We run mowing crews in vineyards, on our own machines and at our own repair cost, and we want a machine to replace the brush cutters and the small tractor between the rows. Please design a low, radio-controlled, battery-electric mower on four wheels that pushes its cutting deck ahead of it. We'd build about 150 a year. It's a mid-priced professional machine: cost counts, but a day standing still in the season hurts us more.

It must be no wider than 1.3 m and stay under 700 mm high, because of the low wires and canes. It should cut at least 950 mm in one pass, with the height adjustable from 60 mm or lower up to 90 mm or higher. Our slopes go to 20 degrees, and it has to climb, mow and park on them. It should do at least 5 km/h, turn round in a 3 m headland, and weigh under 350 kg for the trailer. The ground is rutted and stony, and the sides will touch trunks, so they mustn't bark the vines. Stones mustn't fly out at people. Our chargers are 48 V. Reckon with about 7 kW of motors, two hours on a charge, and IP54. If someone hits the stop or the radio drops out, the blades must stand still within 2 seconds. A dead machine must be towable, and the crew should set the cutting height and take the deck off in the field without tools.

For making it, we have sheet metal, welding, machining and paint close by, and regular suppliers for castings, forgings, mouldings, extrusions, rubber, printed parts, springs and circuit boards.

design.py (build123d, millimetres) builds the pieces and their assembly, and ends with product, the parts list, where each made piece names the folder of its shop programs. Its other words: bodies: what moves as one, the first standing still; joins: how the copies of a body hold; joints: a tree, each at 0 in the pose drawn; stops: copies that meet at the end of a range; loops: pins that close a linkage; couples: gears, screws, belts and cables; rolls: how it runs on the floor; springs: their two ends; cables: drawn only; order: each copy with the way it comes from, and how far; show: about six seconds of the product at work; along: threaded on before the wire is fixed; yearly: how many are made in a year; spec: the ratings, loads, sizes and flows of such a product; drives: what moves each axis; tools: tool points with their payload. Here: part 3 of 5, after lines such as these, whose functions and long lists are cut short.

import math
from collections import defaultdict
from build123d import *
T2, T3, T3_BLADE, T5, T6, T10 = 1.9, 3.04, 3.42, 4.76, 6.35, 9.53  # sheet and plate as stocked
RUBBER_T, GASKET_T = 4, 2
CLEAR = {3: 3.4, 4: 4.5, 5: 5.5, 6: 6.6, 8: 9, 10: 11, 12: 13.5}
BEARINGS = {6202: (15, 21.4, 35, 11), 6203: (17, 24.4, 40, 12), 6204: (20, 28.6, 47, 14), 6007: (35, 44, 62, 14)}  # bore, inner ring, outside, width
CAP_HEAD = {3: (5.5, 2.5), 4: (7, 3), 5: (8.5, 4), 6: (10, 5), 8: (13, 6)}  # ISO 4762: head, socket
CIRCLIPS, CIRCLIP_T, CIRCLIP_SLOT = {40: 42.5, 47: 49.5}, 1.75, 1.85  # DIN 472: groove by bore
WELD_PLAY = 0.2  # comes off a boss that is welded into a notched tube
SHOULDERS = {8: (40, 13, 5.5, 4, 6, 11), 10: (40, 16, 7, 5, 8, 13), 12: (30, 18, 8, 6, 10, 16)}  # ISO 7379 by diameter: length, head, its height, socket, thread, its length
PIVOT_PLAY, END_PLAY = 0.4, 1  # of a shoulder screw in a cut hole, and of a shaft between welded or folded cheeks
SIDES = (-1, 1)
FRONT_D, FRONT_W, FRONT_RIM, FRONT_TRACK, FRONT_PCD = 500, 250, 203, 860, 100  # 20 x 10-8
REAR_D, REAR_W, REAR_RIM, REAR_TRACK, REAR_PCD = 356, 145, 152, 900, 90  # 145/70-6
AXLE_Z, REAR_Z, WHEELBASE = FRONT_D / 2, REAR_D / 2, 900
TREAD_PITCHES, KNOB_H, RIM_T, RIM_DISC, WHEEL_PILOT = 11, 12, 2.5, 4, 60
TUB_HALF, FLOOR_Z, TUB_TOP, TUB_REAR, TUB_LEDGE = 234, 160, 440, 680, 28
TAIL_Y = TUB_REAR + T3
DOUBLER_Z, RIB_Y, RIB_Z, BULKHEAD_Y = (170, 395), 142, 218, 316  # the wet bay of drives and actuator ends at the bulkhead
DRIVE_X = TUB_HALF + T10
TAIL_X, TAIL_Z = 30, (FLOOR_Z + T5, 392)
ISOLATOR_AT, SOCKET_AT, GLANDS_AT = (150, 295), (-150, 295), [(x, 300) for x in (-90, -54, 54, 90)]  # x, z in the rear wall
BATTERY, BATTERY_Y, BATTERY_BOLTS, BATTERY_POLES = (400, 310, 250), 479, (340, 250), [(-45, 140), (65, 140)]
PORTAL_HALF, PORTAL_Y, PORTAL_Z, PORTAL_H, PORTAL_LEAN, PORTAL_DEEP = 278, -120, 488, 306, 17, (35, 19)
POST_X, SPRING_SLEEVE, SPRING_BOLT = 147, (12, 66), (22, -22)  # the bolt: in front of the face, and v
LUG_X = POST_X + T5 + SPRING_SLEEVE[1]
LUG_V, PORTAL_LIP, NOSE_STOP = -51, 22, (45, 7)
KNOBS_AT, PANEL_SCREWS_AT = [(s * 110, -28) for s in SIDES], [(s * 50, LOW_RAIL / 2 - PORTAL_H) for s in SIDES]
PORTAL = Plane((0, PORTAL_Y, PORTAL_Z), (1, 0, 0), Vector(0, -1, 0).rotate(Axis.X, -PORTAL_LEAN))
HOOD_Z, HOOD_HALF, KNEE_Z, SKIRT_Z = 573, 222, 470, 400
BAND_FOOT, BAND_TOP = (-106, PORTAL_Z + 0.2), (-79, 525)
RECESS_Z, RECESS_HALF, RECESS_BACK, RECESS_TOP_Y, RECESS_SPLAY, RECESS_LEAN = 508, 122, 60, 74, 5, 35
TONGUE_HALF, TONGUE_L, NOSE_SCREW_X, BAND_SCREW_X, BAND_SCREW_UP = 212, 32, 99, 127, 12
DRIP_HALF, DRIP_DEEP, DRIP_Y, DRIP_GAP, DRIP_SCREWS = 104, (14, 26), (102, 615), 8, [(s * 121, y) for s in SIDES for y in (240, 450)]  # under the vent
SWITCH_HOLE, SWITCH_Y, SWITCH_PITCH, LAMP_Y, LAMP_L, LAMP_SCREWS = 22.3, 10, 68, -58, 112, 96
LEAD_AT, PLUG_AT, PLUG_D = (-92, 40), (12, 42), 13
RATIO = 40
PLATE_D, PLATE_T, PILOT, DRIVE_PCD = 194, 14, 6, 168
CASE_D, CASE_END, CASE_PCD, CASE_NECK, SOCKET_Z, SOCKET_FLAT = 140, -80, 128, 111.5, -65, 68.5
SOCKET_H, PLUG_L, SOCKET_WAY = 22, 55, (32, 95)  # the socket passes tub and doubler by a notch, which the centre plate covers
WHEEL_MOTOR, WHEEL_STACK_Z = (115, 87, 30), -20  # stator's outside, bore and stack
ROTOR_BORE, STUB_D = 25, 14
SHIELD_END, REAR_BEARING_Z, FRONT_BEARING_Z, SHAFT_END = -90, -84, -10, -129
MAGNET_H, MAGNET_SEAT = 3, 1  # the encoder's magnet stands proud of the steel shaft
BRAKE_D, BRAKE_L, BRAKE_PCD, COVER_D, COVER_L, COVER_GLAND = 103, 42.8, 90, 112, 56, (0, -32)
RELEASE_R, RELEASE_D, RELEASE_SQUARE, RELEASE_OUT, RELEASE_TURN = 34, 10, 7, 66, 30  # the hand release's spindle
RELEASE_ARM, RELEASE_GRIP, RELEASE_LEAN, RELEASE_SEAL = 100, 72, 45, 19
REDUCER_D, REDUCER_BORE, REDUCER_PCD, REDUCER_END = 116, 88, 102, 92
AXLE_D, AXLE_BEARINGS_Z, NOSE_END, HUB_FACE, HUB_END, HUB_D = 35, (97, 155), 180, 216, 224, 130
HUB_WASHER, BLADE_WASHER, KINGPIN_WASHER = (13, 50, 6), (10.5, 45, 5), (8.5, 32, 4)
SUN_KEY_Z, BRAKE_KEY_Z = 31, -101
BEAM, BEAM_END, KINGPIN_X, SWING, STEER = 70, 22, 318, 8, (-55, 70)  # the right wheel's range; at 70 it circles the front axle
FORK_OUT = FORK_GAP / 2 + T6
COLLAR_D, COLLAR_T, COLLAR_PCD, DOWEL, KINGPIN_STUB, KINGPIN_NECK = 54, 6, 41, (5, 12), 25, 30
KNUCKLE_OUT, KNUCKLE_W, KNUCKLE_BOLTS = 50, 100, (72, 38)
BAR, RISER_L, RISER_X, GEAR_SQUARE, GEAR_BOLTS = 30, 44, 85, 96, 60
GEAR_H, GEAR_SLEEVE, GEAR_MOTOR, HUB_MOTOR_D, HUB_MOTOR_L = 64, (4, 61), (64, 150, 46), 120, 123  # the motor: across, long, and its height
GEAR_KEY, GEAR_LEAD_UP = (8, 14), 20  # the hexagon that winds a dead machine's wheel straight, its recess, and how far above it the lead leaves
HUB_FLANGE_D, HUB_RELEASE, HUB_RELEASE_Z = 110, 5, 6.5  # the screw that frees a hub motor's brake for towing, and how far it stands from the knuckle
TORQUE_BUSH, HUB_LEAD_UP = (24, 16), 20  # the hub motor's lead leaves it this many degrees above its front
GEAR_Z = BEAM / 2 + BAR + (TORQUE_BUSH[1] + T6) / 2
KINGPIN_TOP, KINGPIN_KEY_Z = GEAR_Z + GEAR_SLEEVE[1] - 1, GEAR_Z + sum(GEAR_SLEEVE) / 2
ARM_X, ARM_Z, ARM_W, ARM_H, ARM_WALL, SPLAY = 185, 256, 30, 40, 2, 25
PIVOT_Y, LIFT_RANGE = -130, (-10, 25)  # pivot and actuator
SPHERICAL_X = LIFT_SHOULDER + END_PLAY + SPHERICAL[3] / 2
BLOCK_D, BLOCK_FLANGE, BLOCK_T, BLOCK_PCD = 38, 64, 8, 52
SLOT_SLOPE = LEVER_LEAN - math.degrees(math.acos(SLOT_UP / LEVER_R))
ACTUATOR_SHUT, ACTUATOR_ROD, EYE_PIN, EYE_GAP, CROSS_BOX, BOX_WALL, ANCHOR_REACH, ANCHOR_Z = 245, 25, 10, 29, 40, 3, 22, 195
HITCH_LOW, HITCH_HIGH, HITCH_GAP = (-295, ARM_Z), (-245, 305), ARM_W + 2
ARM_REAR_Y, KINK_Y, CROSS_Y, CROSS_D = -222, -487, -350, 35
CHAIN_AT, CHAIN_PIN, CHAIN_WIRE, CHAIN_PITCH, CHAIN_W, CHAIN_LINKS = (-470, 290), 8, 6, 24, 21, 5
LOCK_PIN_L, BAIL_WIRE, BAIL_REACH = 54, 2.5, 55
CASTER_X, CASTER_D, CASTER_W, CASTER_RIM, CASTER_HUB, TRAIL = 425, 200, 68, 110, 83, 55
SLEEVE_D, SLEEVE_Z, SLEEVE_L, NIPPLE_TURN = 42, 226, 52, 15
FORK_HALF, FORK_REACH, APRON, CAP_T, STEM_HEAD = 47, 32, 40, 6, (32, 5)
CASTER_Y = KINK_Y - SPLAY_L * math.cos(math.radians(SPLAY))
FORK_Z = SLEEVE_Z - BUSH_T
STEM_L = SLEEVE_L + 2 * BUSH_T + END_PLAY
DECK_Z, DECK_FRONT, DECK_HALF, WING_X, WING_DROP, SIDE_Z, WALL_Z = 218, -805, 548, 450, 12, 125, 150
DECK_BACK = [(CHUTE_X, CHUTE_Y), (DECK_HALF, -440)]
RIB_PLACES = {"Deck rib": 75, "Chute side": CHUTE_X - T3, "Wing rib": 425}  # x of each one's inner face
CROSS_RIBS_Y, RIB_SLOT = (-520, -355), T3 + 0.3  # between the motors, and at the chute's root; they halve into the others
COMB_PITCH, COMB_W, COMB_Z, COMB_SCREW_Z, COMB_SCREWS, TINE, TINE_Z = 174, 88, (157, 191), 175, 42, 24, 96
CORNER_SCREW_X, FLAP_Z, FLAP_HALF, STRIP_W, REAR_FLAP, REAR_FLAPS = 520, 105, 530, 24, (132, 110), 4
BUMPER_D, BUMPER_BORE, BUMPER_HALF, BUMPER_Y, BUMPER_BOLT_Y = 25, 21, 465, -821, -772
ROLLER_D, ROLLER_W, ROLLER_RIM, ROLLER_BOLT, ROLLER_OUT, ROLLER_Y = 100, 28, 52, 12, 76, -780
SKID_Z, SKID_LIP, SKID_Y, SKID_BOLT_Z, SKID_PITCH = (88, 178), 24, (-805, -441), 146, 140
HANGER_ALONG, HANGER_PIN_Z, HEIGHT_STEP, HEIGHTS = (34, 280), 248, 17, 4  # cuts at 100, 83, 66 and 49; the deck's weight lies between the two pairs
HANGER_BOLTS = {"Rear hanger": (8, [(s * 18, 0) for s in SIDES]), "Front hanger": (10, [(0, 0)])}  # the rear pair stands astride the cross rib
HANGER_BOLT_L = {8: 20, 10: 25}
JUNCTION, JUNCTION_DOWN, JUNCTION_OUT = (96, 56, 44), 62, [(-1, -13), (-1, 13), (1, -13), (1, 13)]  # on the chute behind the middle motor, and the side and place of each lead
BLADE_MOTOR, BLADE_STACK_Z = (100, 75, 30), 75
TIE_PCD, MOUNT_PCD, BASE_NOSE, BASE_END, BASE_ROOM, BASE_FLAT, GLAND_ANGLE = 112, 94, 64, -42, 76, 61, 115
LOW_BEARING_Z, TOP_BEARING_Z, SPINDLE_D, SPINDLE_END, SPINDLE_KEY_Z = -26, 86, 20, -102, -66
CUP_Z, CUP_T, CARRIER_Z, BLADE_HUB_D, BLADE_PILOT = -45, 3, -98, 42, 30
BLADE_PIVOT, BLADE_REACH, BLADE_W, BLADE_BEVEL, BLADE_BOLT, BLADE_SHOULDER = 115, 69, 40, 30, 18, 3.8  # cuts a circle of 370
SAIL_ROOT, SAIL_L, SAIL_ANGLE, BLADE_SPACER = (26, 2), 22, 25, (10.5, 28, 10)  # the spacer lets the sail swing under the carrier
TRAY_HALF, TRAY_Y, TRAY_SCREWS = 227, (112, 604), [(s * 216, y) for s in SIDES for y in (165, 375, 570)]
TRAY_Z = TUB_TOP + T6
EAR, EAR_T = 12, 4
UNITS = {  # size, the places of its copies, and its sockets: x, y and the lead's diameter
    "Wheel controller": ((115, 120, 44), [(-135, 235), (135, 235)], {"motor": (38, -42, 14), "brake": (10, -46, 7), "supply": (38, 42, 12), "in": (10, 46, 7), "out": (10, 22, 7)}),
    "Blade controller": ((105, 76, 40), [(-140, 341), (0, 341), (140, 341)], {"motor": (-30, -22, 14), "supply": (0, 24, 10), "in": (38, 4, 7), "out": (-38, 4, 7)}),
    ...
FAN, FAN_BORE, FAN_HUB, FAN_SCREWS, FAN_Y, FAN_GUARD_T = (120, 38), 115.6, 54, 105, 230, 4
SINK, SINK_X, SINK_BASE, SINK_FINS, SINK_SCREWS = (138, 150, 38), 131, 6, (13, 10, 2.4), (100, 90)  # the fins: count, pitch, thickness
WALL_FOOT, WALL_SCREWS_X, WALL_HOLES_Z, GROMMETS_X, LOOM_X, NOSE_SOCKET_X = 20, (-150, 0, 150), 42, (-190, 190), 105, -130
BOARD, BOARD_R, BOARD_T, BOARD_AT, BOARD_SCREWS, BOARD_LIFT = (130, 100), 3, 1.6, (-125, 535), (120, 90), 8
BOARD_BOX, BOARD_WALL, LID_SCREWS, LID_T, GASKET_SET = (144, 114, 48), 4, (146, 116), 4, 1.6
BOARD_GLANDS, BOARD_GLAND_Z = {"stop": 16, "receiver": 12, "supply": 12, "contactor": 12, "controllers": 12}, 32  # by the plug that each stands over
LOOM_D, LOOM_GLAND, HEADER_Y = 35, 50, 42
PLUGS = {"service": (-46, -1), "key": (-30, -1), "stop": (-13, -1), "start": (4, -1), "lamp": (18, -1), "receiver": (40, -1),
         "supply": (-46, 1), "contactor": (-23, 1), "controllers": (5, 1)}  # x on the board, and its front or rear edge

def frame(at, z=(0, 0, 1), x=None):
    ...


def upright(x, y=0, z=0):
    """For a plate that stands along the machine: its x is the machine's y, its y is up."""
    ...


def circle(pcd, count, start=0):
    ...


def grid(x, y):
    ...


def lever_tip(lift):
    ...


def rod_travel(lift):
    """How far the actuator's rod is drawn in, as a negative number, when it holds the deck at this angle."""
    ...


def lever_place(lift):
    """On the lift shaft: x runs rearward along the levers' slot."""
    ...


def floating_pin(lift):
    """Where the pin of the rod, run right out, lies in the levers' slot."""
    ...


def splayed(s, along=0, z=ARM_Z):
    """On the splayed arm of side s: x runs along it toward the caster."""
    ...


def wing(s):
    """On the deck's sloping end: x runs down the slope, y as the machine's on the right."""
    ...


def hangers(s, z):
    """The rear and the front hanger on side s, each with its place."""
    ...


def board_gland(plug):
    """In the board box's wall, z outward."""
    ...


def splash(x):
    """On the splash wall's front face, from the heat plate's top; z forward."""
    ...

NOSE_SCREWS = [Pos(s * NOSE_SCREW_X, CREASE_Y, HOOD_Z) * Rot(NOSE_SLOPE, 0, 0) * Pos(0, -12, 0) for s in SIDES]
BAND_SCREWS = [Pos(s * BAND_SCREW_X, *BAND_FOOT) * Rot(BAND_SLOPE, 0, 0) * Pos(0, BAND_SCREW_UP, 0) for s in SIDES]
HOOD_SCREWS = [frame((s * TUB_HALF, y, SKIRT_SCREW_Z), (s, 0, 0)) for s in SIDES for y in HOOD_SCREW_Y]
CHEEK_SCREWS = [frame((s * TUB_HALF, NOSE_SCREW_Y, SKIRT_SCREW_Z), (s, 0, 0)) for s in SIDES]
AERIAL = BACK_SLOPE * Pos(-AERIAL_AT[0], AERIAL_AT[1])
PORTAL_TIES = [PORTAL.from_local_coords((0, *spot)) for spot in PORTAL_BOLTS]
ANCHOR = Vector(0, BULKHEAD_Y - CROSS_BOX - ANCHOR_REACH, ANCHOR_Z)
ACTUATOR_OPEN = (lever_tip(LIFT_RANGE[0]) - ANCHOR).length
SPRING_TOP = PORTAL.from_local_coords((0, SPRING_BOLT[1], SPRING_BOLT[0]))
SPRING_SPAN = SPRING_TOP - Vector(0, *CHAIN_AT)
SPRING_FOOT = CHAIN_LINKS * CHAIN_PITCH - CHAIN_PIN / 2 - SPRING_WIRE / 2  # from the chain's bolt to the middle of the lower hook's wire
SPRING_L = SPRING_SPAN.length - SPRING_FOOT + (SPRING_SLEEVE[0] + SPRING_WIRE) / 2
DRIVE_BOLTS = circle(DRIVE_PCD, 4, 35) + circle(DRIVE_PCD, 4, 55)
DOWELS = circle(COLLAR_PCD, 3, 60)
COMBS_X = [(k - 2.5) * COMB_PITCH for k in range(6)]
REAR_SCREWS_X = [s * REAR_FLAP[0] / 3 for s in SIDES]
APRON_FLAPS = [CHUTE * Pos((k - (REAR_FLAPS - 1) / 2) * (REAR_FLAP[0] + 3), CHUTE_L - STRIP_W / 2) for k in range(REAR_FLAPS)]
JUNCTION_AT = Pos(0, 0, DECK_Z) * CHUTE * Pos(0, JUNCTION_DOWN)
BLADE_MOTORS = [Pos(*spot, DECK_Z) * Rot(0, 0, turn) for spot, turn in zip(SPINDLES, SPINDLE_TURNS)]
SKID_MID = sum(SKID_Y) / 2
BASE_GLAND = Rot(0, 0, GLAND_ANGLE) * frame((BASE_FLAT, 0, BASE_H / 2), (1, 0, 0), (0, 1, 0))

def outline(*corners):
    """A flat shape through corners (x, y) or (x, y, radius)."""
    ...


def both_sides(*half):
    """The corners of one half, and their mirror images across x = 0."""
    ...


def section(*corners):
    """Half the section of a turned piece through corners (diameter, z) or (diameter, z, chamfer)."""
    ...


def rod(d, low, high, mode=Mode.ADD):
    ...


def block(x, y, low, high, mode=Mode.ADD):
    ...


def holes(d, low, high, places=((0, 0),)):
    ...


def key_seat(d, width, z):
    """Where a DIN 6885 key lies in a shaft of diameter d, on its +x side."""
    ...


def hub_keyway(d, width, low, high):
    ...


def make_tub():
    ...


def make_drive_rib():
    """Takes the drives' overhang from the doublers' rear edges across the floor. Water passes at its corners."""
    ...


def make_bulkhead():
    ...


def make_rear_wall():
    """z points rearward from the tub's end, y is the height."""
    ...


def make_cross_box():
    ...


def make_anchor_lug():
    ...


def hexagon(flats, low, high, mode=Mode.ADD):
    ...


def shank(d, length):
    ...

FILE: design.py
def make_steering_gearmotor():
    """Stands on z = 0 round the kingpin, with its motor toward -x."""
    (low, top), (d, length, height) = GEAR_SLEEVE, GEAR_MOTOR
    with BuildPart() as case:
        with BuildSketch():
            RectangleRounded(GEAR_SQUARE, GEAR_SQUARE, 26)
        extrude(amount=GEAR_H)
        with Locations(upright(-GEAR_SQUARE / 2, 0, height)):
            rod(34, -12, 0)
            rod(d, -length, -12)
            holes(GEAR_KEY[1], -length, 12 - length)
        with BuildSketch(Plane(upright(-GEAR_SQUARE / 2 - length, 0, height)).offset(2)):  # it turns with the motor, so it lies within its recess
            RegularPolygon(GEAR_KEY[0] / 2, 6, major_radius=False)
        extrude(amount=11)
        holes(KINGPIN_WASHER[1] + 3, 0, GEAR_H)
        holes(40.2, low - 0.2, top + 0.2)
        holes(CLEAR[6], 0, GEAR_H, grid(GEAR_BOLTS, GEAR_BOLTS))
    return case.part


def make_steering_output():
    low, top = GEAR_SLEEVE
    with BuildPart() as sleeve:
        revolve(section((KINGPIN_STUB, low, 0.5), (40, low), (40, top), (KINGPIN_STUB, top)), Axis.Z)
        hub_keyway(KINGPIN_STUB, 8, 0, GEAR_H)
    return sleeve.part


def make_hub_motor():
    """A key reaches its brake's release screw from above, between steering gear and tyre."""
    top, (head, socket) = HUB_MOTOR_L - 15, CAP_HEAD[HUB_RELEASE]
    with BuildPart() as case:
        revolve(section((0, 0), (HUB_MOTOR_D, 0, 2), (HUB_MOTOR_D, top, 2), (40.2, top), (40.2, top - 30), (48.2, top - 30), (48.2, top - 36.2), (0, top - 36.2)), Axis.Z)
        holes(8, 0, 16, grid(*KNUCKLE_BOLTS))
        release = frame((0, HUB_MOTOR_D / 2, HUB_RELEASE_Z), (0, 1, 0))
        with Locations(release):
            rod(head, -1, HUB_RELEASE)
        with BuildSketch(Plane(release).offset(HUB_RELEASE)):
            RegularPolygon(socket / 2, 6, major_radius=False)
        extrude(amount=-HUB_RELEASE / 2, mode=Mode.SUBTRACT)
    return case.part


def make_hub_motor_flange():
    low, top = HUB_MOTOR_L - 51, HUB_MOTOR_L
    with BuildPart() as flange:
        revolve(section((0, low), (48, low), (48, low + 5.8), (40, low + 5.8), (40, top - 14), (HUB_FLANGE_D, top - 14, 1), (HUB_FLANGE_D, top, 1), (WHEEL_PILOT, top), (WHEEL_PILOT, top + 6, 1), (0, top + 6)), Axis.Z)
        holes(12, top - 14, top, circle(REAR_PCD, 4, 45))
    return flange.part


def eye(z):
    with Locations(upright(0, 0, z)):
        rod(24, (END_PLAY - EYE_GAP) / 2, (EYE_GAP - END_PLAY) / 2)
        holes(EYE_PIN + 0.2, -EYE_GAP, EYE_GAP)


def make_actuator():
    """z runs from the rear eye, which lies along x, toward the rod."""
    with BuildPart() as case:
        with BuildSketch(Plane.XY.offset(24)):
            SlotCenterPoint((0, 27), (0, 54), 58)
        extrude(amount=46)
        rod(44, 70, ACTUATOR_SHUT - 30)
        with Locations((0, 54)):
            rod(56, 70, 195)
        block(EYE_GAP - END_PLAY, 20, 0, 24)
        holes(ACTUATOR_ROD + 0.2, 80, ACTUATOR_SHUT)
        eye(0)
    return case.part


def make_actuator_rod():
    with BuildPart() as ram:
        rod(ACTUATOR_ROD, 82, ACTUATOR_SHUT - 16)
        block(ACTUATOR_ROD - 6, 14, ACTUATOR_SHUT - 16, ACTUATOR_SHUT)
        eye(ACTUATOR_SHUT)
    return ram.part


# ---- Electrics, as sold
def make_battery():
    x, y, h = BATTERY
    with BuildPart() as battery:
        with BuildSketch():
            RectangleRounded(x, y, 10)
        extrude(amount=h)
        fillet(battery.edges().group_by(Axis.Z)[-1], 5)
        with Locations(*BATTERY_POLES):
            rod(16, h, h + 12)  # touch-proof sockets, behind the heat plate
        with Locations(*[(s * (x / 2 - 30), 0) for s in SIDES]):
            block(16, 140, h, h + 24)  # handles, which take a sling's hooks
            block(16, 110, h, h + 17, Mode.SUBTRACT)
        holes(8, 0, 16, grid(*BATTERY_BOLTS))
    return battery.part


def make_battery_plug():
    """Stands on the battery's lid; its lead leaves along x."""
    with BuildPart() as plug:
        revolve(section((0, 13), (16, 13), (16, 0), (26, 0), (26, 34, 2), (0, 34)), Axis.Z)
        with Locations(upright(0, 0, 23)):
            rod(19, 0, 18)
    return plug.part


def make_unit(size, sockets=None):
    """A sealed unit with a screw ear at each end, and an angled plug in each socket."""
    x, y, h = size
    with BuildPart() as unit:
        with BuildSketch():
            RectangleRounded(x, y, 4)
        extrude(amount=h)
        chamfer(unit.edges().group_by(Axis.Z)[-1], 1)
        with BuildSketch():
            RectangleRounded(x + 2 * EAR, 16, 4)
        extrude(amount=EAR_T)
        holes(CLEAR[4], 0, EAR_T, [(s * (x + EAR) / 2, 0) for s in SIDES])
        for *spot, d in (sockets or {}).values():
            with Locations(tuple(spot)):
                rod(d + 7, h, h + d + 6)
    return unit.part


def make_tray_unit(piece):
    return make_unit(UNITS[piece][0], UNITS[piece][2])


def make_junction_box():
    x, _, h = JUNCTION
    with BuildPart() as box:
        add(make_unit(JUNCTION))
        rod(LOOM_D + 11, h, h + 16)  # the loom's plug
        with Locations(*[frame((s * x / 2, y, h - 14), (s, 0, 0)) for s, y in JUNCTION_OUT]):
            rod(19, 0, 12)
    return box.part


def make_socket():
    """Screws into an M20 hole; a rib inside keys its plug."""
    with BuildPart() as socket:
        hexagon(25, 0, 6)
        revolve(section((15, -8), (20, -8, 0.6), (20, 0), (24, 0), (24, SOCKET_H, 0.6), (15, SOCKET_H)), Axis.Z)
        rod(15, 0, 10)
        with Locations((7, 0)):
            block(3, 2, 10, SOCKET_H)
    return socket.part


def make_plug():
    """As it sits on its socket, held by its coupling ring."""
    with BuildPart() as plug:
        revolve(section((0, SOCKET_H), (24, SOCKET_H), (24, 9), (29, 9, 1), (29, 28, 1), (24, 28), (24, PLUG_L, 3), (0, PLUG_L)), Axis.Z)
    return plug.part


def make_aerial():
    with BuildPart() as aerial:
        revolve(section(*shank(12, 10), (54, 0), (54, 4), (46, 20, 3), (0, 20)), Axis.Z)
    return aerial.part


def make_fan_frame():
    """Blows toward -z."""
    side, h = FAN
    with BuildPart() as case:
        with BuildSketch():
            RectangleRounded(side, side, 7)
            Circle(FAN_BORE / 2, mode=Mode.SUBTRACT)
        extrude(amount=h)
        with PolarLocations(0, 2, 45, 180):
            block(FAN_BORE + 2, 5, 0, 4.5)
        rod(FAN_HUB, 0, 4.5)
        revolve(section((0, 4.5), (10, 4.5), (10, 20), (14, 20), (14, 24), (0, 24)), Axis.Z)
        holes(4.3, 0, h, grid(FAN_SCREWS, FAN_SCREWS))
    return case.part


def make_fan_rotor():
    with BuildPart() as rotor:
        with PolarLocations(0, 5):
            with Locations(Pos(40, 0, 21) * Rot(40, 0, 0)):
                Box(32, 34, 2)
        rod(FAN_BORE - 3, 0, FAN[1], Mode.INTERSECT)
        rod(FAN_HUB, 6, FAN[1] - 2)
        revolve(section((0, 6), (10.1, 6), (10.1, 19.9), (14.2, 19.9), (14.2, 24.1), (0, 24.1)), Axis.Z, mode=Mode.SUBTRACT)
    return rotor.part


def make_fan_guard():
    with BuildPart() as guard:
        with BuildSketch():
            RectangleRounded(FAN[0], FAN[0], 7)
            for k in range(5):
                Circle(FAN_BORE / 2 - 9 * k, mode=Mode.SUBTRACT)
                Circle(FAN_BORE / 2 - 9 * k - 7)
            with PolarLocations(0, 2, 45, 180):
                Rectangle(FAN_BORE + 2, 3)
        extrude(amount=FAN_GUARD_T)
        holes(CLEAR[4], 0, FAN_GUARD_T, grid(FAN_SCREWS, FAN_SCREWS))
    return guard.part


def make_heat_sink():
    """Its base lies under z = 0, and its fins run along x."""
    (x, y, h), (count, pitch, fin) = SINK, SINK_FINS
    with BuildPart() as sink:
        extrude(Plane.YZ * outline(*both_sides((y / 2, -h, 3), (y / 2, 0))), x / 2, both=True)
        block(x, y - 16, -h, -SINK_BASE, Mode.SUBTRACT)
        with GridLocations(0, pitch, 1, count):
            block(x, fin, -h, -SINK_BASE)
        holes(CLEAR[4], -SINK_BASE, 0, grid(*SINK_SCREWS))
        holes(4, -8, 0, [frame((0, s * y / 2, -h / 2), (0, s, 0)) for s in SIDES])
    return sink.part


def bezel(d, h):
    """The front of a 22 mm panel device, which seats on z = 0."""
    revolve(section(*shank(22, 13), (d, 0), (d, h, 1), (0, h)), Axis.Z)


def make_contact_block(w, deep):
    """Screws on from behind, up to the panel's back at z = 0."""
    with BuildPart() as contacts:
        rod(30, -8, 0)
        block(w, w, -deep, -8)
        holes(22, -14, 0)
    return contacts.part


def make_stop_collar():
    with BuildPart() as collar:
        bezel(29.5, 22)
    return collar.part


def make_stop_head():
    with BuildPart() as head:
        revolve(section((0, 22), (26, 22), (26, 27), (35, 29), (35, 40, 3), (0, 42)), Axis.Z)
    return head.part


def make_key_switch():
    with BuildPart() as switch:
        bezel(29, 7)
        rod(17, 7, 10)
        extrude(Plane.XZ * outline(*both_sides((4, 10), (4, 14), (10, 17, 3), (10, 30, 6))), 1.2, both=True)
    return switch.part


def make_start_button():
    with BuildPart() as button:
        bezel(29, 7)
        revolve(section((0, 7), (24, 7), (24, 13, 1.5), (0, 14)), Axis.Z)
    return button.part


def make_isolator():
    with BuildPart() as switch:
        bezel(54, 14)
        extrude(Plane.XZ * outline(*both_sides((26, 14), (22, 36, 6))), 6, both=True)
    return switch.part


def make_charge_socket():
    with BuildPart() as socket:
        bezel(46, 24)
    return socket.part


def make_service_plug():
    with BuildPart() as plug:
        revolve(section((0, 0), (8, 0), (PLUG_D, 10), (PLUG_D, 36, 1), (0, 36)), Axis.Z)
    return plug.part


def make_flashing_bar():
    with BuildPart() as lamp:
        with BuildSketch():
            SlotOverall(LAMP_L, 22)
        extrude(amount=16)
        fillet(lamp.edges().group_by(Axis.Z)[-1], 5)
        with Locations(*[frame(((k - 2.5) * 14, -10, 7), (0, -1, 0)) for k in range(6)]):
            Cone(5, 3, 5)  # a lens before each LED
        holes(4, 0, 10, [(s * LAMP_SCREWS / 2, 0) for s in SIDES])
    return lamp.part


# ---- Assembly
# Threads without a lock nut take medium threadlocker, and the joint faces of motor and gear housings anaerobic sealant; neither is drawn
PLACES, BODIES, JOINS, JOINTS, LOOPS, COUPLES, STOPS, DRIVES, SPRINGS, WHEELS = defaultdict(list), defaultdict(list, chassis=[]), [], [], [], [], [], [], [], []
HERE, OVER = Location(), Rot(180, 0, 0)
X, Y, Z = Vector(1, 0, 0), Vector(0, 1, 0), Vector(0, 0, 1)
HAND = {-1: "left", 1: "right"}  # as seen from the front


def numbers(vector):
    return [round(v, 3) + 0 for v in vector]


def pointing(place, way):
    return Plane(place).from_local_coords(way) - place.position


def at(z, places=((0, 0),), turn=HERE):
    return [Pos(*place, z) * turn for place in places]


class Bench:
    """Puts pieces together in a frame of its own, and notes their places, bodies, joins and steps."""

    def __init__(self, body, origin=HERE):
        self.body, self.origin, self.steps = body, origin, []

    def step(self, names, place, moves):
        """The moves lead from the place outward, in its own axes."""
        path = [pointing(self.origin * place, move) for move in moves]
        way = {"path": [numbers(move) for move in path]} if len(path) > 1 else {"from": numbers(path[0].normalized()), "travel": round(path[0].length)}
        self.steps.append({"put": names, **(way if self.steps else {})})

    def copy(self, piece, place, body=None):
        PLACES[piece].append(self.origin * place)
        BODIES[body or self.body].append(f"{piece}-{len(PLACES[piece])}")
        return BODIES[body or self.body][-1]

    def put(self, piece, place=HERE, *moves, body=None, **joins):
        name = self.copy(piece, place, body)
        self.step([name], place, moves or [200 * Z])
        JOINS.extend([name, other, kind] for kind, others in joins.items() for other in ([others] if isinstance(others, str) else others))
        return name

    def unit(self, parts, place=HERE, *moves):
        """The parts of one bought unit, each with its body."""
        names = [self.copy(piece, place, body) for piece, body in parts.items()]
        self.step(names, place, moves or [200 * Z])
        return names

    def screws(self, piece, places, travel=None, body=None):
        return [self.put(piece, place, (travel or int(piece.split("x")[-1]) + 3) * Z, body=body) for place in places]

    def bolt(self, piece, place, grip, body=None, *moves):
        """A bolt with its lock nut."""
        self.put(piece, place, (int(piece.split("x")[-1]) + 3) * Z, *moves, body=body)
        self.put("Lock nut " + piece.split()[-1].split("x")[0], place * Pos(0, 0, -grip) * OVER, 25 * Z, body=body)

    def pivot(self, piece, d, place, grip, body=None, *moves):
        """A shoulder screw through two cheeks. Its nut seats on the shoulder, so nothing is drawn together."""
        length, thread = SHOULDERS[d][0], SHOULDERS[d][4]
        seat = place * Pos(0, 0, -(length + grip) / 2)
        self.put(piece, seat, (length + 16) * Z, *moves, body=body)
        self.put(f"Lock nut M{thread}", seat * OVER, 25 * Z, body=body)

    def clinch(self, d, sheet, places):
        for place in places:
            self.put(f"Clinch nut M{d}", place * OVER, 8 * Z, press=sheet)

    def gland(self, d, place, wall, *moves):
        self.put(f"Gland M{d}", place, 15 * Z)
        self.put(f"Gland nut M{d}", place * Pos(0, 0, -wall) * OVER, *moves)

    def lock_pin(self, place):
        self.put("Lock pin", place, (LOCK_PIN_L + 3) * Z, body="lift")
        self.put("Pin bail", place, BAIL_REACH * X, body="lift")

    def bearing(self, number, z, way, bodies, shaft, housing=None):
        """Its inner ring is pressed on the shaft, and its outer ring into the housing, if one is named."""
        outer, inner = self.unit(dict(zip((f"Bearing {number} outer", f"Bearing {number} inner"), bodies)), Pos(0, 0, z), way)
        JOINS.extend([ring, seat, "press"] for ring, seat in ((inner, shaft), (outer, housing)) if seat)

    def fit(self, group, *moves):
        """Fits what was built on another bench; the moves are in this bench's axes."""
        name = f"{group.steps[0]['put'][0] if 'put' in group.steps[0] else group.steps[0]['group']} group"
        self.steps.append({"group": name, "steps": group.steps})
        self.step([f"@{name}"], HERE, moves)

    def aside(self, body=None, place=HERE):
        return Bench(body or self.body, self.origin * place)

    def joint(self, name, on, place=HERE, kind="hinge", **more):
        """The body of this name moves about, or along, the z of the place."""
        JOINTS.append({"name": name, "type": kind, "on": on, "moves": name, "at": numbers((self.origin * place).position), "axis": numbers(pointing(self.origin * place, Z)), **more})

def drive(joint, by, rated, peak, speed, brake=False):
    DRIVES.append({"joint": joint, "by": by, "rated": rated, "peak": peak, "speed": speed, "brake": brake})


def outward(s, x, y=0, z=0):
    """On side s: z points away from the machine, y up."""
    return frame((s * x, y, z), (s, 0, 0), (0, s, 0))


def pair(middle, gap, t, y, z):
    """Two upright plates with a gap between them."""
    return [upright(middle + gap / 2, y, z), upright(middle - gap / 2 - t, y, z)]


def weld_chassis(bench):
    tub = bench.put("Tub")
    across = lambda y: frame((0, y, 0), -Y, X)
    bench.put("Drive rib", across(RIB_Y + T5), -560 * Z, weld=tub)
    box = bench.put("Cross box", Pos(ANCHOR + (ANCHOR_REACH + CROSS_BOX / 2) * Y), 480 * Y, weld=tub)
    for place in pair(0, EYE_GAP, T5, ANCHOR.Y, ANCHOR.Z):
        bench.put("Anchor lug", place, 280 * Y, weld=box)
    bench.put("Bulkhead", across(BULKHEAD_Y + T3), -400 * Z, weld=[tub, box])
    wall = bench.put("Rear wall", frame((0, TUB_REAR, 0), Y, -X), 60 * Z, weld=tub)
    middle = Vector(0, TAIL_Y + CROSS_BOX / 2, TAIL_Z[1] - CROSS_BOX / 2)
    brace = bench.put("Cross box", Pos(middle), 60 * Y, weld=wall)  # takes the thrust of the tail plates, and leaves the way to the isolator open
    tails = [bench.put("Tail plate", place, 60 * X, weld=[wall, brace]) for place in pair(0, 2 * TAIL_X, T5, TAIL_Y, 0)]
    yoke = bench.put("Swing yoke", Pos(0, WHEELBASE, REAR_Z), -100 * Z, weld=tails)
    bench.put("Tail gusset", Pos(0, TAIL_Y, FLOOR_Z), -60 * Z, weld=[wall, yoke, *tails])
    doublers = [bench.put("Drive doubler", place, s * 60 * Z, weld=tub) for s, place in zip((1, -1), pair(0, 2 * TUB_HALF, T10, 0, AXLE_Z))]
    face = Location(PORTAL)
    portal = bench.put("Portal", face, 80 * Z, weld=[tub, *doublers])
    for s, screw in zip(SIDES, BAND_SCREWS):
        cheeks = [bench.put(piece, face * frame((s * (x + T5 / 2) + T5 / 2, 0, 0), -X, Z), 60 * X, weld=portal) for piece, x in (("Portal post", POST_X), ("Spring lug", LUG_X))]
        bench.put("Spring web", face * frame((s * (LUG_X - SPRING_SLEEVE[1] / 2), LUG_V, SPRING_BOLT[0] / 2 - 5), Y, X), -40 * Y, weld=cheeks)
        bench.put("Nose tab", screw * Pos(0, 0, -T6), 40 * Y, weld=portal)
        bench.put("Nose stop", Pos(s * BAND_SCREW_X, BAND_FOOT[0] - T2 - NOSE_STOP[1] / 2, PORTAL_Z), 30 * Z, weld=portal)
    for s in SIDES:
        upper, lower = (tuple(spot)[1:] for spot in PORTAL_TIES)
        bench.put("Tie sleeve", outward(s, TUB_HALF, *upper), s * 60 * X)
        bench.bolt("Bolt M8x60", outward(s, PORTAL_HALF, *upper), PORTAL_HALF - TUB_HALF + T3)
        bench.screws("Bolt M8x16", [outward(s, TUB_HALF - T3, *lower) * OVER])
        bench.put("Tube plug", outward(s, TUB_HALF - T3, middle.Y, middle.Z), 30 * Z, press=brace)
    bench.clinch(5, portal, [face * place for place in at(-T3, KNOBS_AT + PANEL_SCREWS_AT)])
    bench.clinch(5, tub, [place * Pos(0, 0, -T3) for place in HOOD_SCREWS + CHEEK_SCREWS])
    for place in at(TUB_TOP - T3, TRAY_SCREWS, OVER):
        bench.put("Clinch nut M6", place, 8 * Z, -math.copysign(40, place.position.X) * X, -80 * Z, press=tub)


def fit_lift(bench):
    lift, pivot = bench.aside("lift"), upright(0, PIVOT_Y, ARM_Z)
    shaft = lift.put("Lift shaft", pivot)
    for s, place in zip((1, -1), pair(0, EYE_GAP, T5, PIVOT_Y, ARM_Z)):
        lift.put("Lift lever", place * Rot(0, 0, -SLOT_SLOPE), s * 240 * Z, weld=shaft)
    for s in SIDES:
        for place in pair(s * ARM_X, HITCH_GAP, T5, PIVOT_Y, ARM_Z)[::-s]:
            lift.put("Hitch cheek", place, s * 90 * Z, weld=shaft)
    bench.fit(lift, 232 * Y, 320 * Z)
    for s in SIDES:
        block = bench.aside(place=outward(s, DRIVE_X, PIVOT_Y, ARM_Z))
        housing = block.put("Pivot block")
        JOINS.append([block.unit({"Spherical outer": None, "Spherical inner": None}, Pos(0, 0, SPHERICAL_X - DRIVE_X), -30 * Z)[0], housing, "press"])
        bench.fit(block, s * 80 * X)
        bench.screws("Cap screw M6x16", [block.origin * place for place in at(BLOCK_T, circle(BLOCK_PCD, 4, 45))])
    tip = Plane(lever_place(0)).from_local_coords(floating_pin(0))
    line = frame(ANCHOR, tip - ANCHOR, X)
    by = [bench.copy("Actuator", line, "actuator"), bench.copy("Actuator rod", line * Pos(0, 0, ACTUATOR_OPEN - ACTUATOR_SHUT), "actuator rod")]
    bench.step(by, HERE, [320 * Z])
    bench.pivot("Actuator pin", EYE_PIN, upright(EYE_GAP / 2 + T5, ANCHOR.Y, ANCHOR.Z), EYE_GAP + 2 * T5, "chassis", 20 * Z, 280 * Y)
    bench.pivot("Actuator pin", EYE_PIN, upright(EYE_GAP / 2 + T5, tip.Y, tip.Z), EYE_GAP + 2 * T5, "actuator rod")
    bench.joint("lift", "chassis", pivot * OVER, range=list(LIFT_RANGE), holds_by="load")  # it rides on the casters until the rod draws it up
    STOPS.extend({"joint": "lift", "at": end, "between": ["Lift lever-1", "Actuator pin-2"]} for end in LIFT_RANGE)
    bench.joint("actuator", "chassis", upright(0, ANCHOR.Y, ANCHOR.Z), range=[-3, 9])
    bench.joint("actuator rod", "actuator", line * Pos(0, 0, ACTUATOR_SHUT), "slide", range=[round(rod_travel(LIFT_RANGE[1]), 2), 0], after={"lift": LIFT_RANGE[1]})
    LOOPS.append({"type": "slot", "between": ["lift", "actuator rod"], "at": numbers(tip), "axis": numbers(X), "along": numbers((lever_tip(0) - tip).normalized())})
    drive("actuator rod", by, 6000, 6000, 11, brake=True)  # 670 N m or more at the lift shaft; it has no brake, its screw locks itself


def fit_front_wheel(bench, s):
    release, rotor, wheel = (f"{HAND[s]} {body}" for body in ("brake release", "rotor", "wheel"))
    unit = bench.aside(place=outward(s, DRIVE_X, 0, AXLE_Z))
    stack, ties = Pos(0, 0, WHEEL_STACK_Z), circle(CASE_PCD, 4, 45)
    unit.put("Seal 17x30", Pos(0, 0, PLATE_T - 6), 20 * Z, press=unit.put("Centre plate"))
    shaft = unit.aside(rotor)
    spindle = shaft.put("Rotor shaft")
    magnets = shaft.put("Wheel rotor", stack, -130 * Z, glue=spindle)
    shaft.bearing(6203, FRONT_BEARING_Z, 70 * Z, ("chassis", rotor), spindle)
    shaft.put("Magnet", Pos(0, 0, SHAFT_END + MAGNET_SEAT - MAGNET_H), -20 * Z, glue=spindle)
    unit.fit(shaft, -70 * Z)
    case = unit.aside()
    housing = case.put("Motor housing")
    stator = case.unit({"Wheel stator": None, "Wheel windings": None}, stack, -80 * Z)[0]
    JOINS.append([stator, housing, "glue"])
    socket = frame((0, SOCKET_FLAT, SOCKET_Z), Y, X)
    case.put("Motor socket", socket, 30 * Z)  # wired to the windings while the housing is open
    unit.fit(case, -140 * Z)
    unit.screws("Cap screw M5x30", at(PLATE_T, ties))
    shield = unit.aside()
    shield.put("End shield")
    shield.bearing(6203, REAR_BEARING_Z, 30 * Z, ("chassis", rotor), spindle)
    shield.put("Circlip 40", Pos(0, 0, REAR_BEARING_Z + BEARINGS[6203][3]), 20 * Z)
    unit.fit(shield, -70 * Z)
    unit.put("Key 5x16", key_seat(STUB_D, 5, BRAKE_KEY_Z), 20 * Z, body=rotor)
    back = Pos(0, 0, SHIELD_END) * OVER
    cam = back * Pos(0, -RELEASE_R)
    brake = [unit.copy("Brake", back), unit.copy("Brake disc", back, rotor), unit.copy("Brake release", cam, release)]
    unit.step(brake, back, [60 * Z])
    unit.screws("Cap screw M5x50", at(SHIELD_END - BRAKE_L, circle(BRAKE_PCD, 3), OVER))
    cover = unit.aside(place=Pos(0, 0, SHIELD_END) * Rot(0, 180, 0))
    cover.put("Seal 10x19", Pos(0, RELEASE_R, COVER_L) * OVER, -20 * Z, press=cover.put("Brake cover"))
    cover.put("Encoder", Pos(0, 0, COVER_L - 3) * OVER, 70 * Z)
    cover.screws("Cap screw M3x10", at(COVER_L, circle(20, 2)))
    cover.gland(12, Pos(*COVER_GLAND, COVER_L), 3, 70 * Z)
    unit.fit(cover, -70 * Z)
    unit.screws("Cap screw M5x25", at(SHIELD_END - 4, ties, OVER), 70)
    unit.put("Key 5x16", key_seat(STUB_D, 5, SUN_KEY_Z), 20 * Z, body=rotor)
    sun = unit.put("Sun gear", HERE, 40 * Z, body=rotor)
    unit.put("Ring gear", HERE, 60 * Z)
    output = unit.aside()
    nose, (inner, outer) = output.put("Axle housing"), AXLE_BEARINGS_Z
    axle = output.aside(wheel)
    stub = axle.put("Axle")
    axle.bearing(6007, inner, 140 * Z, ("chassis", wheel), stub, nose)
    carrier = axle.put("Planet carrier", HERE, -60 * Z)
    output.fit(axle, -150 * Z)
    output.put("Axle spacer", Pos(0, 0, inner + BEARINGS[6007][3]), 130 * Z, body=wheel)
    output.bearing(6007, outer, 80 * Z, ("chassis", wheel), stub, nose)
    output.put("Seal 45x62", Pos(0, 0, NOSE_END) * OVER, -60 * Z, press=nose)
    unit.fit(output, 90 * Z)
    unit.screws("Cap screw M6x100", at(REDUCER_END + 12, circle(REDUCER_PCD, 6)))
    unit.put("Wheel hub", HERE, 70 * Z, body=wheel)
    unit.put("Hub washer", Pos(0, 0, HUB_END), 20 * Z, body=wheel)
    unit.screws("Bolt M12x25", at(HUB_END + HUB_WASHER[2]), body=wheel)
    bench.fit(unit, s * 200 * X)
    bench.screws("Bolt M8x25", [unit.origin * place for place in at(PLATE_T, DRIVE_BOLTS)])
    bench.put("Motor plug", unit.origin * socket, 40 * Z)
    lever = unit.origin * cam * Pos(0, 0, RELEASE_OUT) * Rot(0, 0, 180 - s * RELEASE_LEAN)
    bench.put("Release lever", lever, 10 * Z, 150 * Y, body=release)
    bench.screws("Button screw M5x8", [lever * Pos(0, 0, T3)], body=release)
    unit.joint(release, "chassis", cam * Pos(0, 0, BRAKE_L), range=[-RELEASE_TURN, RELEASE_TURN], holds_by=[brake[2], brake[0]])  # frees the wheel for towing
    STOPS.extend({"joint": release, "at": end * RELEASE_TURN, "between": [brake[2], brake[0]]} for end in SIDES)
    tyre = bench.unit({"Front tyre": wheel, "Front rim": wheel}, outward(s, FRONT_TRACK / 2, 0, AXLE_Z), 260 * Z)[0]
    bench.screws("Bolt M12x16", [unit.origin * place for place in at(HUB_FACE + RIM_DISC, circle(FRONT_PCD, 4, 45))], 120, wheel)
    bench.joint(wheel, "chassis", upright(s * (DRIVE_X + outer), 0, AXLE_Z))
    bench.joint(rotor, "chassis", upright(s * DRIVE_X, 0, AXLE_Z))
    COUPLES.append({"follows": rotor, "drive": wheel, "ratio": RATIO, "between": [sun, carrier], "unit": True})
    WHEELS.append([wheel, tyre])
    drive(wheel, [stator, magnets], 180, 300, 390, brake=True)  # 4.8 N m (8 peak) at 2600 rpm, through 40 to 1 at 94 %


def bushed(bench, boss, place, length):
    """Presses a bush into each end of a boss that stands on the place."""
    for end in (Pos(0, 0, length), OVER):
        bench.put("Bush", place * end, 30 * Z, press=boss)


def pinned(bench, piece, place, body=None):
    pin = bench.put(piece, place, 170 * Z, body=body)
    bench.screws("Cap screw M6x12", [place * screw for screw in at(FORK_OUT + COLLAR_T, circle(COLLAR_PCD, 3))], 70, body)
    return pin


def fit_rear_axle(bench):
    axle, swing = bench.aside("rear axle", Pos(0, WHEELBASE, REAR_Z)), frame((0, 0, 0), Y, -Z)
    beam = axle.put("Rear beam")
    kingpins = {s: Pos(s * KINGPIN_X, 0, 0) * Rot(0, 0, 90 - s * 90) for s in SIDES}
    for place in kingpins.values():
        axle.put("Riser", place * Pos(-RISER_X, 0, BEAM / 2), 30 * Z, weld=beam)
    for place in (swing, *kingpins.values()):
        bushed(axle, beam, place * Pos(0, 0, -BEAM / 2), BEAM)
    for s, place in kingpins.items():
        steering, wheel = f"{HAND[s]} steering", f"{HAND[s]} rear wheel"
        knuckle, web = axle.aside(steering, place), upright(KNUCKLE_OUT)
        fork = knuckle.put("Knuckle")
        motor = knuckle.unit({"Hub motor": None, "Hub motor flange": wheel}, web, 30 * Z)
        knuckle.screws("Cap screw M8x20", [web * screw for screw in at(-T6, grid(*KNUCKLE_BOLTS), OVER)], 80)
        axle.fit(knuckle, s * 90 * X)
        kingpin = pinned(axle, "Kingpin", place, steering)
        for dowel in at(FORK_OUT + COLLAR_T, DOWELS):
            axle.put("Spring pin", place * dowel, 70 * Z, body=steering, press=[kingpin, fork])
        arm, foot = axle.aside(place=place), Pos(-RISER_X, 0, BEAM / 2 + BAR)
        arm.put("Torque bush", foot, 30 * Z, press=arm.put("Gear plate", Pos(0, 0, GEAR_Z - T6)))
        axle.fit(arm, 90 * Z)
        axle.screws("Bolt M10x30", [place * foot * Pos(0, 0, TORQUE_BUSH[1])])
        axle.put("Key 8x50", place * key_seat(KINGPIN_STUB, 8, KINGPIN_KEY_Z), 20 * Z, body=steering)
        gear = axle.unit({"Steering gearmotor": None, "Steering output": steering}, place * Pos(0, 0, GEAR_Z), 80 * Z)
        axle.put("Kingpin washer", place * Pos(0, 0, GEAR_Z + GEAR_SLEEVE[1]), 20 * Z, body=steering)
        axle.screws("Cap screw M8x20", [place * Pos(0, 0, GEAR_Z + GEAR_SLEEVE[1] + KINGPIN_WASHER[2])], body=steering)
        axle.screws("Cap screw M6x70", [place * screw for screw in at(GEAR_Z + GEAR_H, grid(GEAR_BOLTS, GEAR_BOLTS))])
        tyre = axle.unit({"Rear tyre": wheel, "Rear rim": wheel}, outward(s, REAR_TRACK / 2), 160 * Z)[0]
        axle.screws("Bolt M12x16", [place * web * screw for screw in at(HUB_MOTOR_L + RIM_DISC, circle(REAR_PCD, 4, 45))], 60, wheel)
        axle.joint(steering, "rear axle", place, range=sorted(s * end for end in STEER))
        axle.joint(wheel, steering, upright(s * REAR_TRACK / 2))
        WHEELS.append([wheel, tyre])
        drive(steering, gear, 100, 150, 60, brake=True)  # the hub motor asks 59 N m at most, and a knock slips the clutch; it has no brake, its worm locks itself
        drive(wheel, motor, 40, 80, 550, brake=True)  # facing uphill, the front tyres alone would slide
    bench.fit(axle, -180 * Z)
    pinned(bench, "Swing pin", axle.origin * swing)
    axle.joint("rear axle", "chassis", swing, range=[-SWING, SWING], holds_by="load")  # it follows the ground
    STOPS.extend({"joint": "rear axle", "at": s * SWING, "between": [beam, "Swing yoke-1"]} for s in SIDES)


def panel_device(bench, fronts, block, place, t, *moves):
    bench.unit(dict.fromkeys(fronts), place, 60 * Z)
    bench.put(block, place * Pos(0, 0, -t), -50 * Z, *moves)


def ears(size, place):
    return [place * Pos(s * (size[0] + EAR) / 2, 0, EAR_T) for s in SIDES]


def eared(bench, piece, size, place):
    bench.put(piece, place, 70 * Z)
    bench.screws("Cap screw M4x10", ears(size, place), 60)


def fit_cooling(tray):
    """240 W at full load warm the plate by about 25 K."""
    under = Pos(0, FAN_Y, -T6)
    for s in SIDES:
        tray.put("Heat sink", under * Pos(s * SINK_X, 0), -50 * Z)  # on thermal paste, as the controllers are
        tray.screws("Cap screw M4x12", [under * Pos(s * SINK_X, 0) * place for place in at(-SINK_BASE, grid(*SINK_SCREWS), OVER)], 60)
    tray.put("Air duct", under, -60 * Z)
    tray.screws("Cap screw M4x8", [under * frame((s * SINK_X, k * (SINK[1] / 2 + T2), -SINK[2] / 2), k * Y) for s in SIDES for k in SIDES])
    tray.unit({"Fan frame": None, "Fan rotor": "fan"}, Pos(0, FAN_Y), 60 * Z)
    tray.put("Fan guard", Pos(0, FAN_Y, FAN[1]), 30 * Z)
    tray.screws("Cap screw M4x50", [Pos(0, FAN_Y) * place for place in at(FAN[1] + FAN_GUARD_T, grid(FAN_SCREWS, FAN_SCREWS))])
    tray.joint("fan", "chassis", Pos(0, FAN_Y, FAN[1] / 2))


def fit_board(tray):
    middle, lid = Pos(*BOARD_AT), BOARD_BOX[2] + GASKET_SET
    box = tray.put("Board box", middle, 70 * Z)
    tray.put("Control board", middle * Pos(0, 0, BOARD_LIFT), 70 * Z)
    tray.screws("Cap screw M3x16", [middle * place for place in at(BOARD_LIFT + BOARD_T, grid(*BOARD_SCREWS))], 70)  # their threads are sealed
    for plug, d in BOARD_GLANDS.items():
        tray.gland(d, middle * board_gland(plug), BOARD_WALL, 6 * Z, PLUGS[plug][1] * 50 * Y)
    tray.put("Board gasket", middle * Pos(0, 0, BOARD_BOX[2]), 20 * Z, glue=box)
    tray.put("Board cover", middle * Pos(0, 0, lid), 30 * Z)
    tray.screws("Cap screw M4x60", [middle * place for place in at(lid + LID_T, grid(*LID_SCREWS))])


def fit_electrics(bench):
    wall = lambda x, z: frame((x, TAIL_Y, z), Y, -X)
    panel_device(bench, ["Isolator"], "Isolator block", wall(*ISOLATOR_AT), T3, 200 * Y)
    panel_device(bench, ["Charge socket"], "Socket block", wall(*SOCKET_AT), T3, 200 * Y)
    for place in GLANDS_AT:
        bench.gland(20, wall(*place), T3, 50 * Z, -200 * Y)
    bench.put("Battery", Pos(0, BATTERY_Y, FLOOR_Z + T3), 300 * Z)
    bench.screws("Bolt M8x16", [Pos(0, BATTERY_Y) * place for place in at(FLOOR_Z, grid(*BATTERY_BOLTS), OVER)])
    tray = bench.aside(place=Pos(0, 0, TRAY_Z))
    tray.put("Heat plate", Pos(0, 0, -T6))
    fit_cooling(tray)
    for piece, (size, spots, _) in UNITS.items():
        for spot in spots:
            eared(tray, piece, size, Pos(*spot))
    fit_board(tray)
    splash_wall = tray.aside()
    splash_wall.put("Splash wall")
    for x in GROMMETS_X:
        splash_wall.put("Grommet 40", splash(x), 20 * Z)
    splash_wall.gland(LOOM_GLAND, splash(LOOM_X), T2, 20 * Z)
    splash_wall.put("Nose socket", splash(NOSE_SOCKET_X), 20 * Z)
    splash_wall.put("Gland nut M20", splash(NOSE_SOCKET_X) * Pos(0, 0, -T2) * OVER, 20 * Z)
    tray.fit(splash_wall, 60 * Z)
    tray.screws("Cap screw M4x8", at(T2, [(x, TRAY_Y[0] + WALL_FOOT - 7) for x in WALL_SCREWS_X]), 140)
    bench.fit(tray, 100 * Z)
    bench.screws("Cap screw M6x16", at(TRAY_Z, TRAY_SCREWS), 60)
    for pole in BATTERY_POLES:
        bench.put("Battery plug", Pos(0, BATTERY_Y, FLOOR_Z + T3 + BATTERY[2]) * Pos(*pole), 120 * Z)


def fit_covers(bench):
    on = lambda places: [place * Pos(0, 0, T2) for place in places]
    face = Location(PORTAL)
    panel = bench.aside(place=face)
    panel.put("Edge trim", HERE, 60 * Y, glue=panel.put("Front panel"))
    bench.fit(panel, pointing(face, 5 * Z), pointing(face, 320 * Y))
    bench.screws("Button screw M5x8", [face * place for place in at(T2, PANEL_SCREWS_AT)])
    bench.screws("Star knob", [face * place for place in at(T2, KNOBS_AT)], 30)
    hood = bench.aside()
    hood.clinch(5, hood.put("Hood"), [place * Pos(0, 0, -T2) for place in NOSE_SCREWS])
    drip = bench.aside()
    drip.clinch(5, drip.put("Drip tray", Pos(0, 0, HOOD_Z - DRIP_GAP)), at(HOOD_Z - DRIP_GAP - T2, DRIP_SCREWS))
    hood.fit(drip, -32 * Y, -200 * Z)
    for place in at(HOOD_Z - DRIP_GAP, DRIP_SCREWS):
        hood.put("Tray spacer", place, math.copysign(30, place.position.X) * X, -200 * Z)
    hood.screws("Button screw M5x16", at(HOOD_Z + T2, DRIP_SCREWS))
    hood.put("Aerial", AERIAL * Pos(0, 0, T2), 30 * Z)  # outside the metal, facing the operator
    hood.put("Gland nut M12", AERIAL * OVER, 30 * Z)
    bench.fit(hood, 200 * Z)
    bench.screws("Button screw M5x8", on(HOOD_SCREWS))
    nose, floor = bench.aside(), RECESS_Z + T2
    well = nose.put("Recess", HERE, -130 * Z, weld=nose.put("Nose"))
    nose.gland(12, Pos(*LEAD_AT, floor), T2, 30 * Z)
    for k, (fronts, block) in enumerate(((["Key switch"], "Key switch block"), (["Stop collar", "Stop head"], "Stop block"), (["Start button"], "Start block"))):
        panel_device(nose, fronts, block, Pos((k - 1) * SWITCH_PITCH, SWITCH_Y, floor), T2)
    nose.put("Flashing bar", Pos(0, LAMP_Y, floor), 70 * Z)
    nose.screws("Cap screw M4x10", at(RECESS_Z, [(s * LAMP_SCREWS / 2, LAMP_Y) for s in SIDES], OVER))
    bench.put("Nose plug", Pos(0, 0, TRAY_Z) * splash(NOSE_SOCKET_X), 30 * Z)  # the nose's harness is long enough to plug in before it is lowered
    bench.fit(nose, 200 * Z)
    bench.screws("Button screw M5x8", on(NOSE_SCREWS + BAND_SCREWS + CHEEK_SCREWS))
    bench.put("Service plug", upright(*PLUG_AT, floor + PLUG_D / 2), 80 * Y, rests=well)  # on the end of its coiled lead


def fit_blade_motor(deck, name, place):
    unit, stack, low = deck.aside(place=place), Pos(0, 0, BLADE_STACK_Z), CARRIER_Z - T6
    turning = Location(place.position, (0, 0, 90))
    base = unit.put("Spindle base")
    shaft = deck.aside(name, turning)
    spindle = shaft.put("Spindle")
    magnets = shaft.put("Blade rotor", stack, 80 * Z, glue=spindle)
    shaft.bearing(6202, TOP_BEARING_Z, 30 * Z, ("lift", name), spindle)
    unit.fit(shaft, 160 * Z)
    unit.bearing(6204, LOW_BEARING_Z, -110 * Z, ("lift", name), spindle)
    unit.put("Circlip 47", Pos(0, 0, LOW_BEARING_Z - CIRCLIP_T), -100 * Z)
    unit.put("Seal sleeve", HERE, -100 * Z, body=name)
    unit.put("Seal 30x47", Pos(0, 0, BASE_END), -90 * Z, press=base)
    can = unit.aside()
    shell = can.put("Motor can")
    stator = can.unit({"Blade stator": None, "Blade windings": None}, stack, -70 * Z)[0]
    JOINS.append([stator, shell, "glue"])
    can.put("Motor lid", HERE, 30 * Z, press=shell)
    unit.fit(can, 100 * Z)
    unit.screws("Cap screw M5x40", at(0, circle(TIE_PCD, 4), OVER), 50)
    unit.put("Gland M20", BASE_GLAND, 30 * Z)
    deck.fit(unit, 140 * Z)
    deck.screws("Bolt M8x16", [place * screw for screw in at(-T3, circle(MOUNT_PCD, 4, 45), OVER)], 120)
    deck.put("Anti wrap cup", turning * Pos(0, 0, CUP_Z), -100 * Z, body=name)
    deck.put("Key 6x28", turning * key_seat(SPINDLE_D, 6, SPINDLE_KEY_Z), 20 * Z, body=name)
    cutter = deck.aside(name, turning)
    cutter.put("Blade carrier", Pos(0, 0, low), -30 * Z, weld=cutter.put("Blade hub"))
    for k, turn in enumerate((0, 180), 1):
        pivot = Rot(0, 0, turn) * Pos(BLADE_PIVOT, 0, low)
        seat = pivot * Pos(0, 0, -BLADE_SPACER[2])
        cutter.put("Blade spacer", seat, -30 * Z)
        cutter.put("Blade", seat * Pos(0, 0, -BLADE_SHOULDER), -30 * Z, body=f"{name} blade {k}")
        cutter.put("Blade bolt", seat * OVER, 40 * Z)
        cutter.put("Lock nut M10", pivot * Pos(0, 0, T6), 25 * Z)
        cutter.joint(f"{name} blade {k}", name, seat, holds_by="load")  # it swings back from a stone
    deck.fit(cutter, -90 * Z)
    deck.put("Blade washer", turning * Pos(0, 0, low) * OVER, 30 * Z, body=name)
    deck.screws("Bolt M10x20", [turning * Pos(0, 0, low - BLADE_WASHER[2]) * OVER], 40, name)
    unit.joint(name, "lift")
    drive(name, [stator, magnets], 4, 10, 19200)


def build_deck():
    deck, level = Bench("lift"), Pos(0, 0, DECK_Z)
    top = deck.put("Deck top", level)
    wall = deck.put("Deck front", frame((0, DECK_FRONT + T3, DECK_Z), -Y, X), 40 * Z, weld=top)
    for s in SIDES:  # each motor stands in a cell of ribs: it rocks at 145 Hz or more, well above the spindles' 53 and the blades' 107
        ribs = [deck.put(piece, upright(s * (x + T3 / 2) - T3 / 2, 0, DECK_Z), -130 * Y, weld=[top, wall]) for piece, x in RIB_PLACES.items()]
        start, end = (Vector(s * x, y, DECK_Z) for x, y in DECK_BACK)
        deck.put("Deck rear", frame(start, (end - start).cross(Z), end - start) * Pos(0, 0, -T3 * (s < 0)), -130 * Y, weld=[top, *ribs[1:]])
    for piece, y, ribs in zip(("Cross rib", "Chute rib"), CROSS_RIBS_Y, (list(RIB_PLACES), list(RIB_PLACES)[:2])):
        deck.put(piece, frame((0, y + T3 / 2, DECK_Z), -Y, X), -130 * Y, weld=[top, *[f"{rib}-{k}" for rib in ribs for k in (1, 2)]])
    front = lambda x: frame((x, DECK_FRONT, COMB_SCREW_Z), -Y, X)
    grip = 2 * T3 + RUBBER_T
    deck.put("Front flap", front(0) * Pos(0, 0, T3 - grip), -150 * Y)
    deck.put("Front strip", front(0) * Pos(0, 0, -grip), -150 * Y)
    for s in SIDES:
        deck.bolt("Button screw M6x20", front(s * CORNER_SCREW_X), grip)
    for x in COMBS_X:
        deck.put("Guard comb", front(x), 50 * Z)
        for s in SIDES:
            deck.bolt("Button screw M6x25", front(x + s * COMB_SCREWS / 2) * Pos(0, 0, T3), grip + T3)
    for place in APRON_FLAPS:  # an apron that trails from the chute's roof and turns stones to the ground
        deck.put("Rear flap", level * place * OVER * Pos(0, 0, T3), 60 * Z)
        deck.put("Rear strip", level * place * OVER * Pos(0, 0, T3 + RUBBER_T), 60 * Z)
        for x in REAR_SCREWS_X:
            deck.bolt("Button screw M6x20", level * place * Pos(x, 0), grip)
    bumper = deck.aside()
    tube = bumper.put("Bumper tube", upright(0, BUMPER_Y, DECK_Z - BUMPER_D / 2))
    bumper.put("Bumper tab", level * Pos(0, BUMPER_BOLT_Y), 30 * Z, weld=tube)
    for s in SIDES:
        bumper.put("Bumper cap", outward(s, BUMPER_HALF - T3 - 0.5, BUMPER_Y, DECK_Z - BUMPER_D / 2), 20 * Z, weld=tube)
        bumper.put("Roller plate", wing(s) * Pos(ROLLER_OUT, 0) * (HERE if s > 0 else Pos(0, 0, T3) * OVER), 30 * X, weld=tube)
    deck.fit(bumper, 60 * Z)
    deck.bolt("Button screw M8x20", level * Pos(0, BUMPER_BOLT_Y, T3), 2 * T3)
    for s in SIDES:
        roller, place = f"{HAND[s]} roller", wing(s) * Pos(ROLLER_OUT, 0, T3)
        deck.unit({"Roller tyre": roller, "Roller centre": roller}, place * Pos(0, 0, SHOULDERS[ROLLER_BOLT][0] / 2 - 0.1), 40 * Z)
        deck.put("Roller bolt", place, 60 * Z)
        deck.put("Nut M10", place * Pos(0, 0, -2 * T3) * OVER, 11 * Z, -s * 40 * Y)
        deck.joint(roller, "lift", place)
        side = outward(s, DECK_HALF, SKID_MID, SKID_BOLT_Z)
        deck.put("Skid rail", side, 30 * Z, glue=deck.put("Side skid", side, 60 * Z))
        for k in (-1, 0, 1):
            deck.bolt("Button screw M8x20", side * Pos(k * SKID_PITCH, 0, T3), 2 * T3)
        for piece, place in hangers(s, DECK_Z):
            stirrup = deck.aside(place=place)
            foot = stirrup.put(f"{piece} foot")
            for k in SIDES:
                stirrup.put(piece, frame((0, k * HITCH_GAP / 2, 0), k * Y, -k * X), 30 * Z, weld=foot)
            deck.fit(stirrup, 60 * Z)
            d, spots = HANGER_BOLTS[piece]
            for bolt in at(T5, spots):
                deck.bolt(f"Bolt M{d}x{HANGER_BOLT_L[d]}", place * bolt, T5 + T3)
    for name, place in zip(("left spindle", "middle spindle", "right spindle"), BLADE_MOTORS):
        fit_blade_motor(deck, name, place)
    deck.put("Junction box", JUNCTION_AT, 70 * Z)
    for place in ears(JUNCTION, JUNCTION_AT):
        deck.bolt("Cap screw M4x16", place, EAR_T + T3)
    return deck


def fit_caster(arms, s):
    swivel, wheel = f"{HAND[s]} caster", f"{HAND[s]} caster wheel"
    fork, axle = arms.aside(swivel, Pos(s * CASTER_X, CASTER_Y, FORK_Z)), upright(0, TRAIL, CASTER_D / 2 - FORK_Z)
    bridge = fork.put("Fork bridge")
    fork.put("Caster stem", HERE, -80 * Z, weld=bridge)
    for place in pair(0, 2 * (FORK_HALF - T5), T5, 0, 0):
        fork.put("Fork cheek", place, 100 * X, weld=bridge)
    roll = fork.aside(wheel, axle)
    tyre = roll.unit({"Caster tyre": None, "Caster rim": None})[0]
    roll.put("Caster spindle", Pos(0, 0, T5 - FORK_HALF), 100 * Z, body=swivel)
    fork.fit(roll, -150 * Z)
    fork.bolt("Bolt M12x110", axle * Pos(0, 0, FORK_HALF) if s > 0 else axle * OVER * Pos(0, 0, FORK_HALF), 2 * FORK_HALF)
    arms.fit(fork, -100 * Z)
    arms.put("Caster cap", fork.origin * Pos(0, 0, STEM_L), 30 * Z, body=swivel)
    arms.screws("Countersunk screw M8x20", [fork.origin * Pos(0, 0, STEM_L + CAP_T)], body=swivel)
    fork.joint(swivel, "lift")
    fork.joint(wheel, swivel, axle)
    WHEELS.append([wheel, tyre])


def build_push_frame():
    arms = Bench("lift")
    cross = arms.put("Cross tube", upright(0, CROSS_Y, ARM_Z))
    for s in SIDES:
        rear = arms.put("Rear arm", frame((s * ARM_X, KINK_Y, ARM_Z), s * Z, Y), -60 * Y, weld=cross)
        arms.put("Hitch post", Pos(s * ARM_X, HITCH_HIGH[0], ARM_Z + ARM_H / 2), 30 * Z, weld=rear)
        for place in pair(s * ARM_X, ARM_W, T5, *CHAIN_AT):
            arms.put("Chain lug", place, 60 * Y, weld=rear)
        arm = arms.put(f"{HAND[s].title()} arm", splayed(s), 60 * X, weld=rear)
        foot = Pos(s * CASTER_X, CASTER_Y, SLEEVE_Z) * Rot(0, 0, s * (90 + NIPPLE_TURN) + 90)
        bushed(arms, arms.put("Caster sleeve", foot, 70 * Z, weld=arm), foot, SLEEVE_L)
        arms.put("Grease nipple", foot * upright((SLEEVE_D - WELD_PLAY) / 2, 0, SLEEVE_L / 2), 20 * Z)
        fit_caster(arms, s)
    return arms


def fit_relief_spring(bench, s):
    chain, hook, bolt = f"{HAND[s]} chain", Vector(s * ARM_X, *CHAIN_AT), SPRING_TOP + s * ARM_X * X
    line, foot = bench.aside(place=frame(hook, SPRING_SPAN, X)), Pos(0, 0, SPRING_FOOT)
    line.put("Chain", body=chain)
    spring = line.put("Relief spring", foot, 30 * Z)
    line.put("Spring sleeve", line.origin.inverse() * outward(s, POST_X + T5, bolt.Y, bolt.Z), 70 * Z)
    bench.fit(line, 150 * (Z - Y))
    bench.bolt("Bolt M8x90", outward(s, LUG_X + T5, bolt.Y, bolt.Z), LUG_X + T5 - POST_X)
    bench.pivot("Chain pin", CHAIN_PIN, outward(s, ARM_X + ARM_W / 2 + T5, *CHAIN_AT), ARM_W + 2 * T5, "lift")
    bench.joint(chain, "lift", upright(*hook), slack=True, range=[-5, 5])
    SPRINGS.append({"copy": spring, "from": [chain, numbers((line.origin * foot).position)], "to": ["chassis", numbers((line.origin * foot * Pos(0, 0, SPRING_L)).position)]})


def build_mower():
    mower = Bench("chassis")
    weld_chassis(mower)
    fit_lift(mower)
    fit_electrics(mower)
    for s in SIDES:
        fit_front_wheel(mower, s)
    fit_rear_axle(mower)
    tool = build_deck()
    tool.fit(build_push_frame(), 200 * Z)
    for s in SIDES:
        for (_, place), bail in zip(hangers(s, HANGER_PIN_Z), (Z + X, Z - X)):
            tool.lock_pin(place * frame((0, s * (HITCH_GAP / 2 + T5), 0), s * Y, bail))
    mower.fit(tool, -300 * Y)
    for s in SIDES:
        for spot, bail in ((HITCH_LOW, Z - Y), (HITCH_HIGH, Z)):
            mower.lock_pin(frame((s * (ARM_X - HITCH_GAP / 2 - T5), *spot), -s * X, bail))
        fit_relief_spring(mower, s)
    fit_covers(mower)
    return mower.steps


ORDER = build_mower()


def placed(piece, shape):
    return [place * shape for place in PLACES[piece]]


if __name__ == "__main__":
    assembly = Compound(children=[
        *placed("Tub", make_tub()),  # Tub
        *placed("Drive rib", make_drive_rib()),  # Drive rib
        *placed("Cross box", make_cross_box()),  # Cross box
        *placed("Anchor lug", make_anchor_lug()),  # Anchor lug
        *placed("Bulkhead", make_bulkhead()),  # Bulkhead

        *placed("Rear wall", make_rear_wall()),  # Rear wall
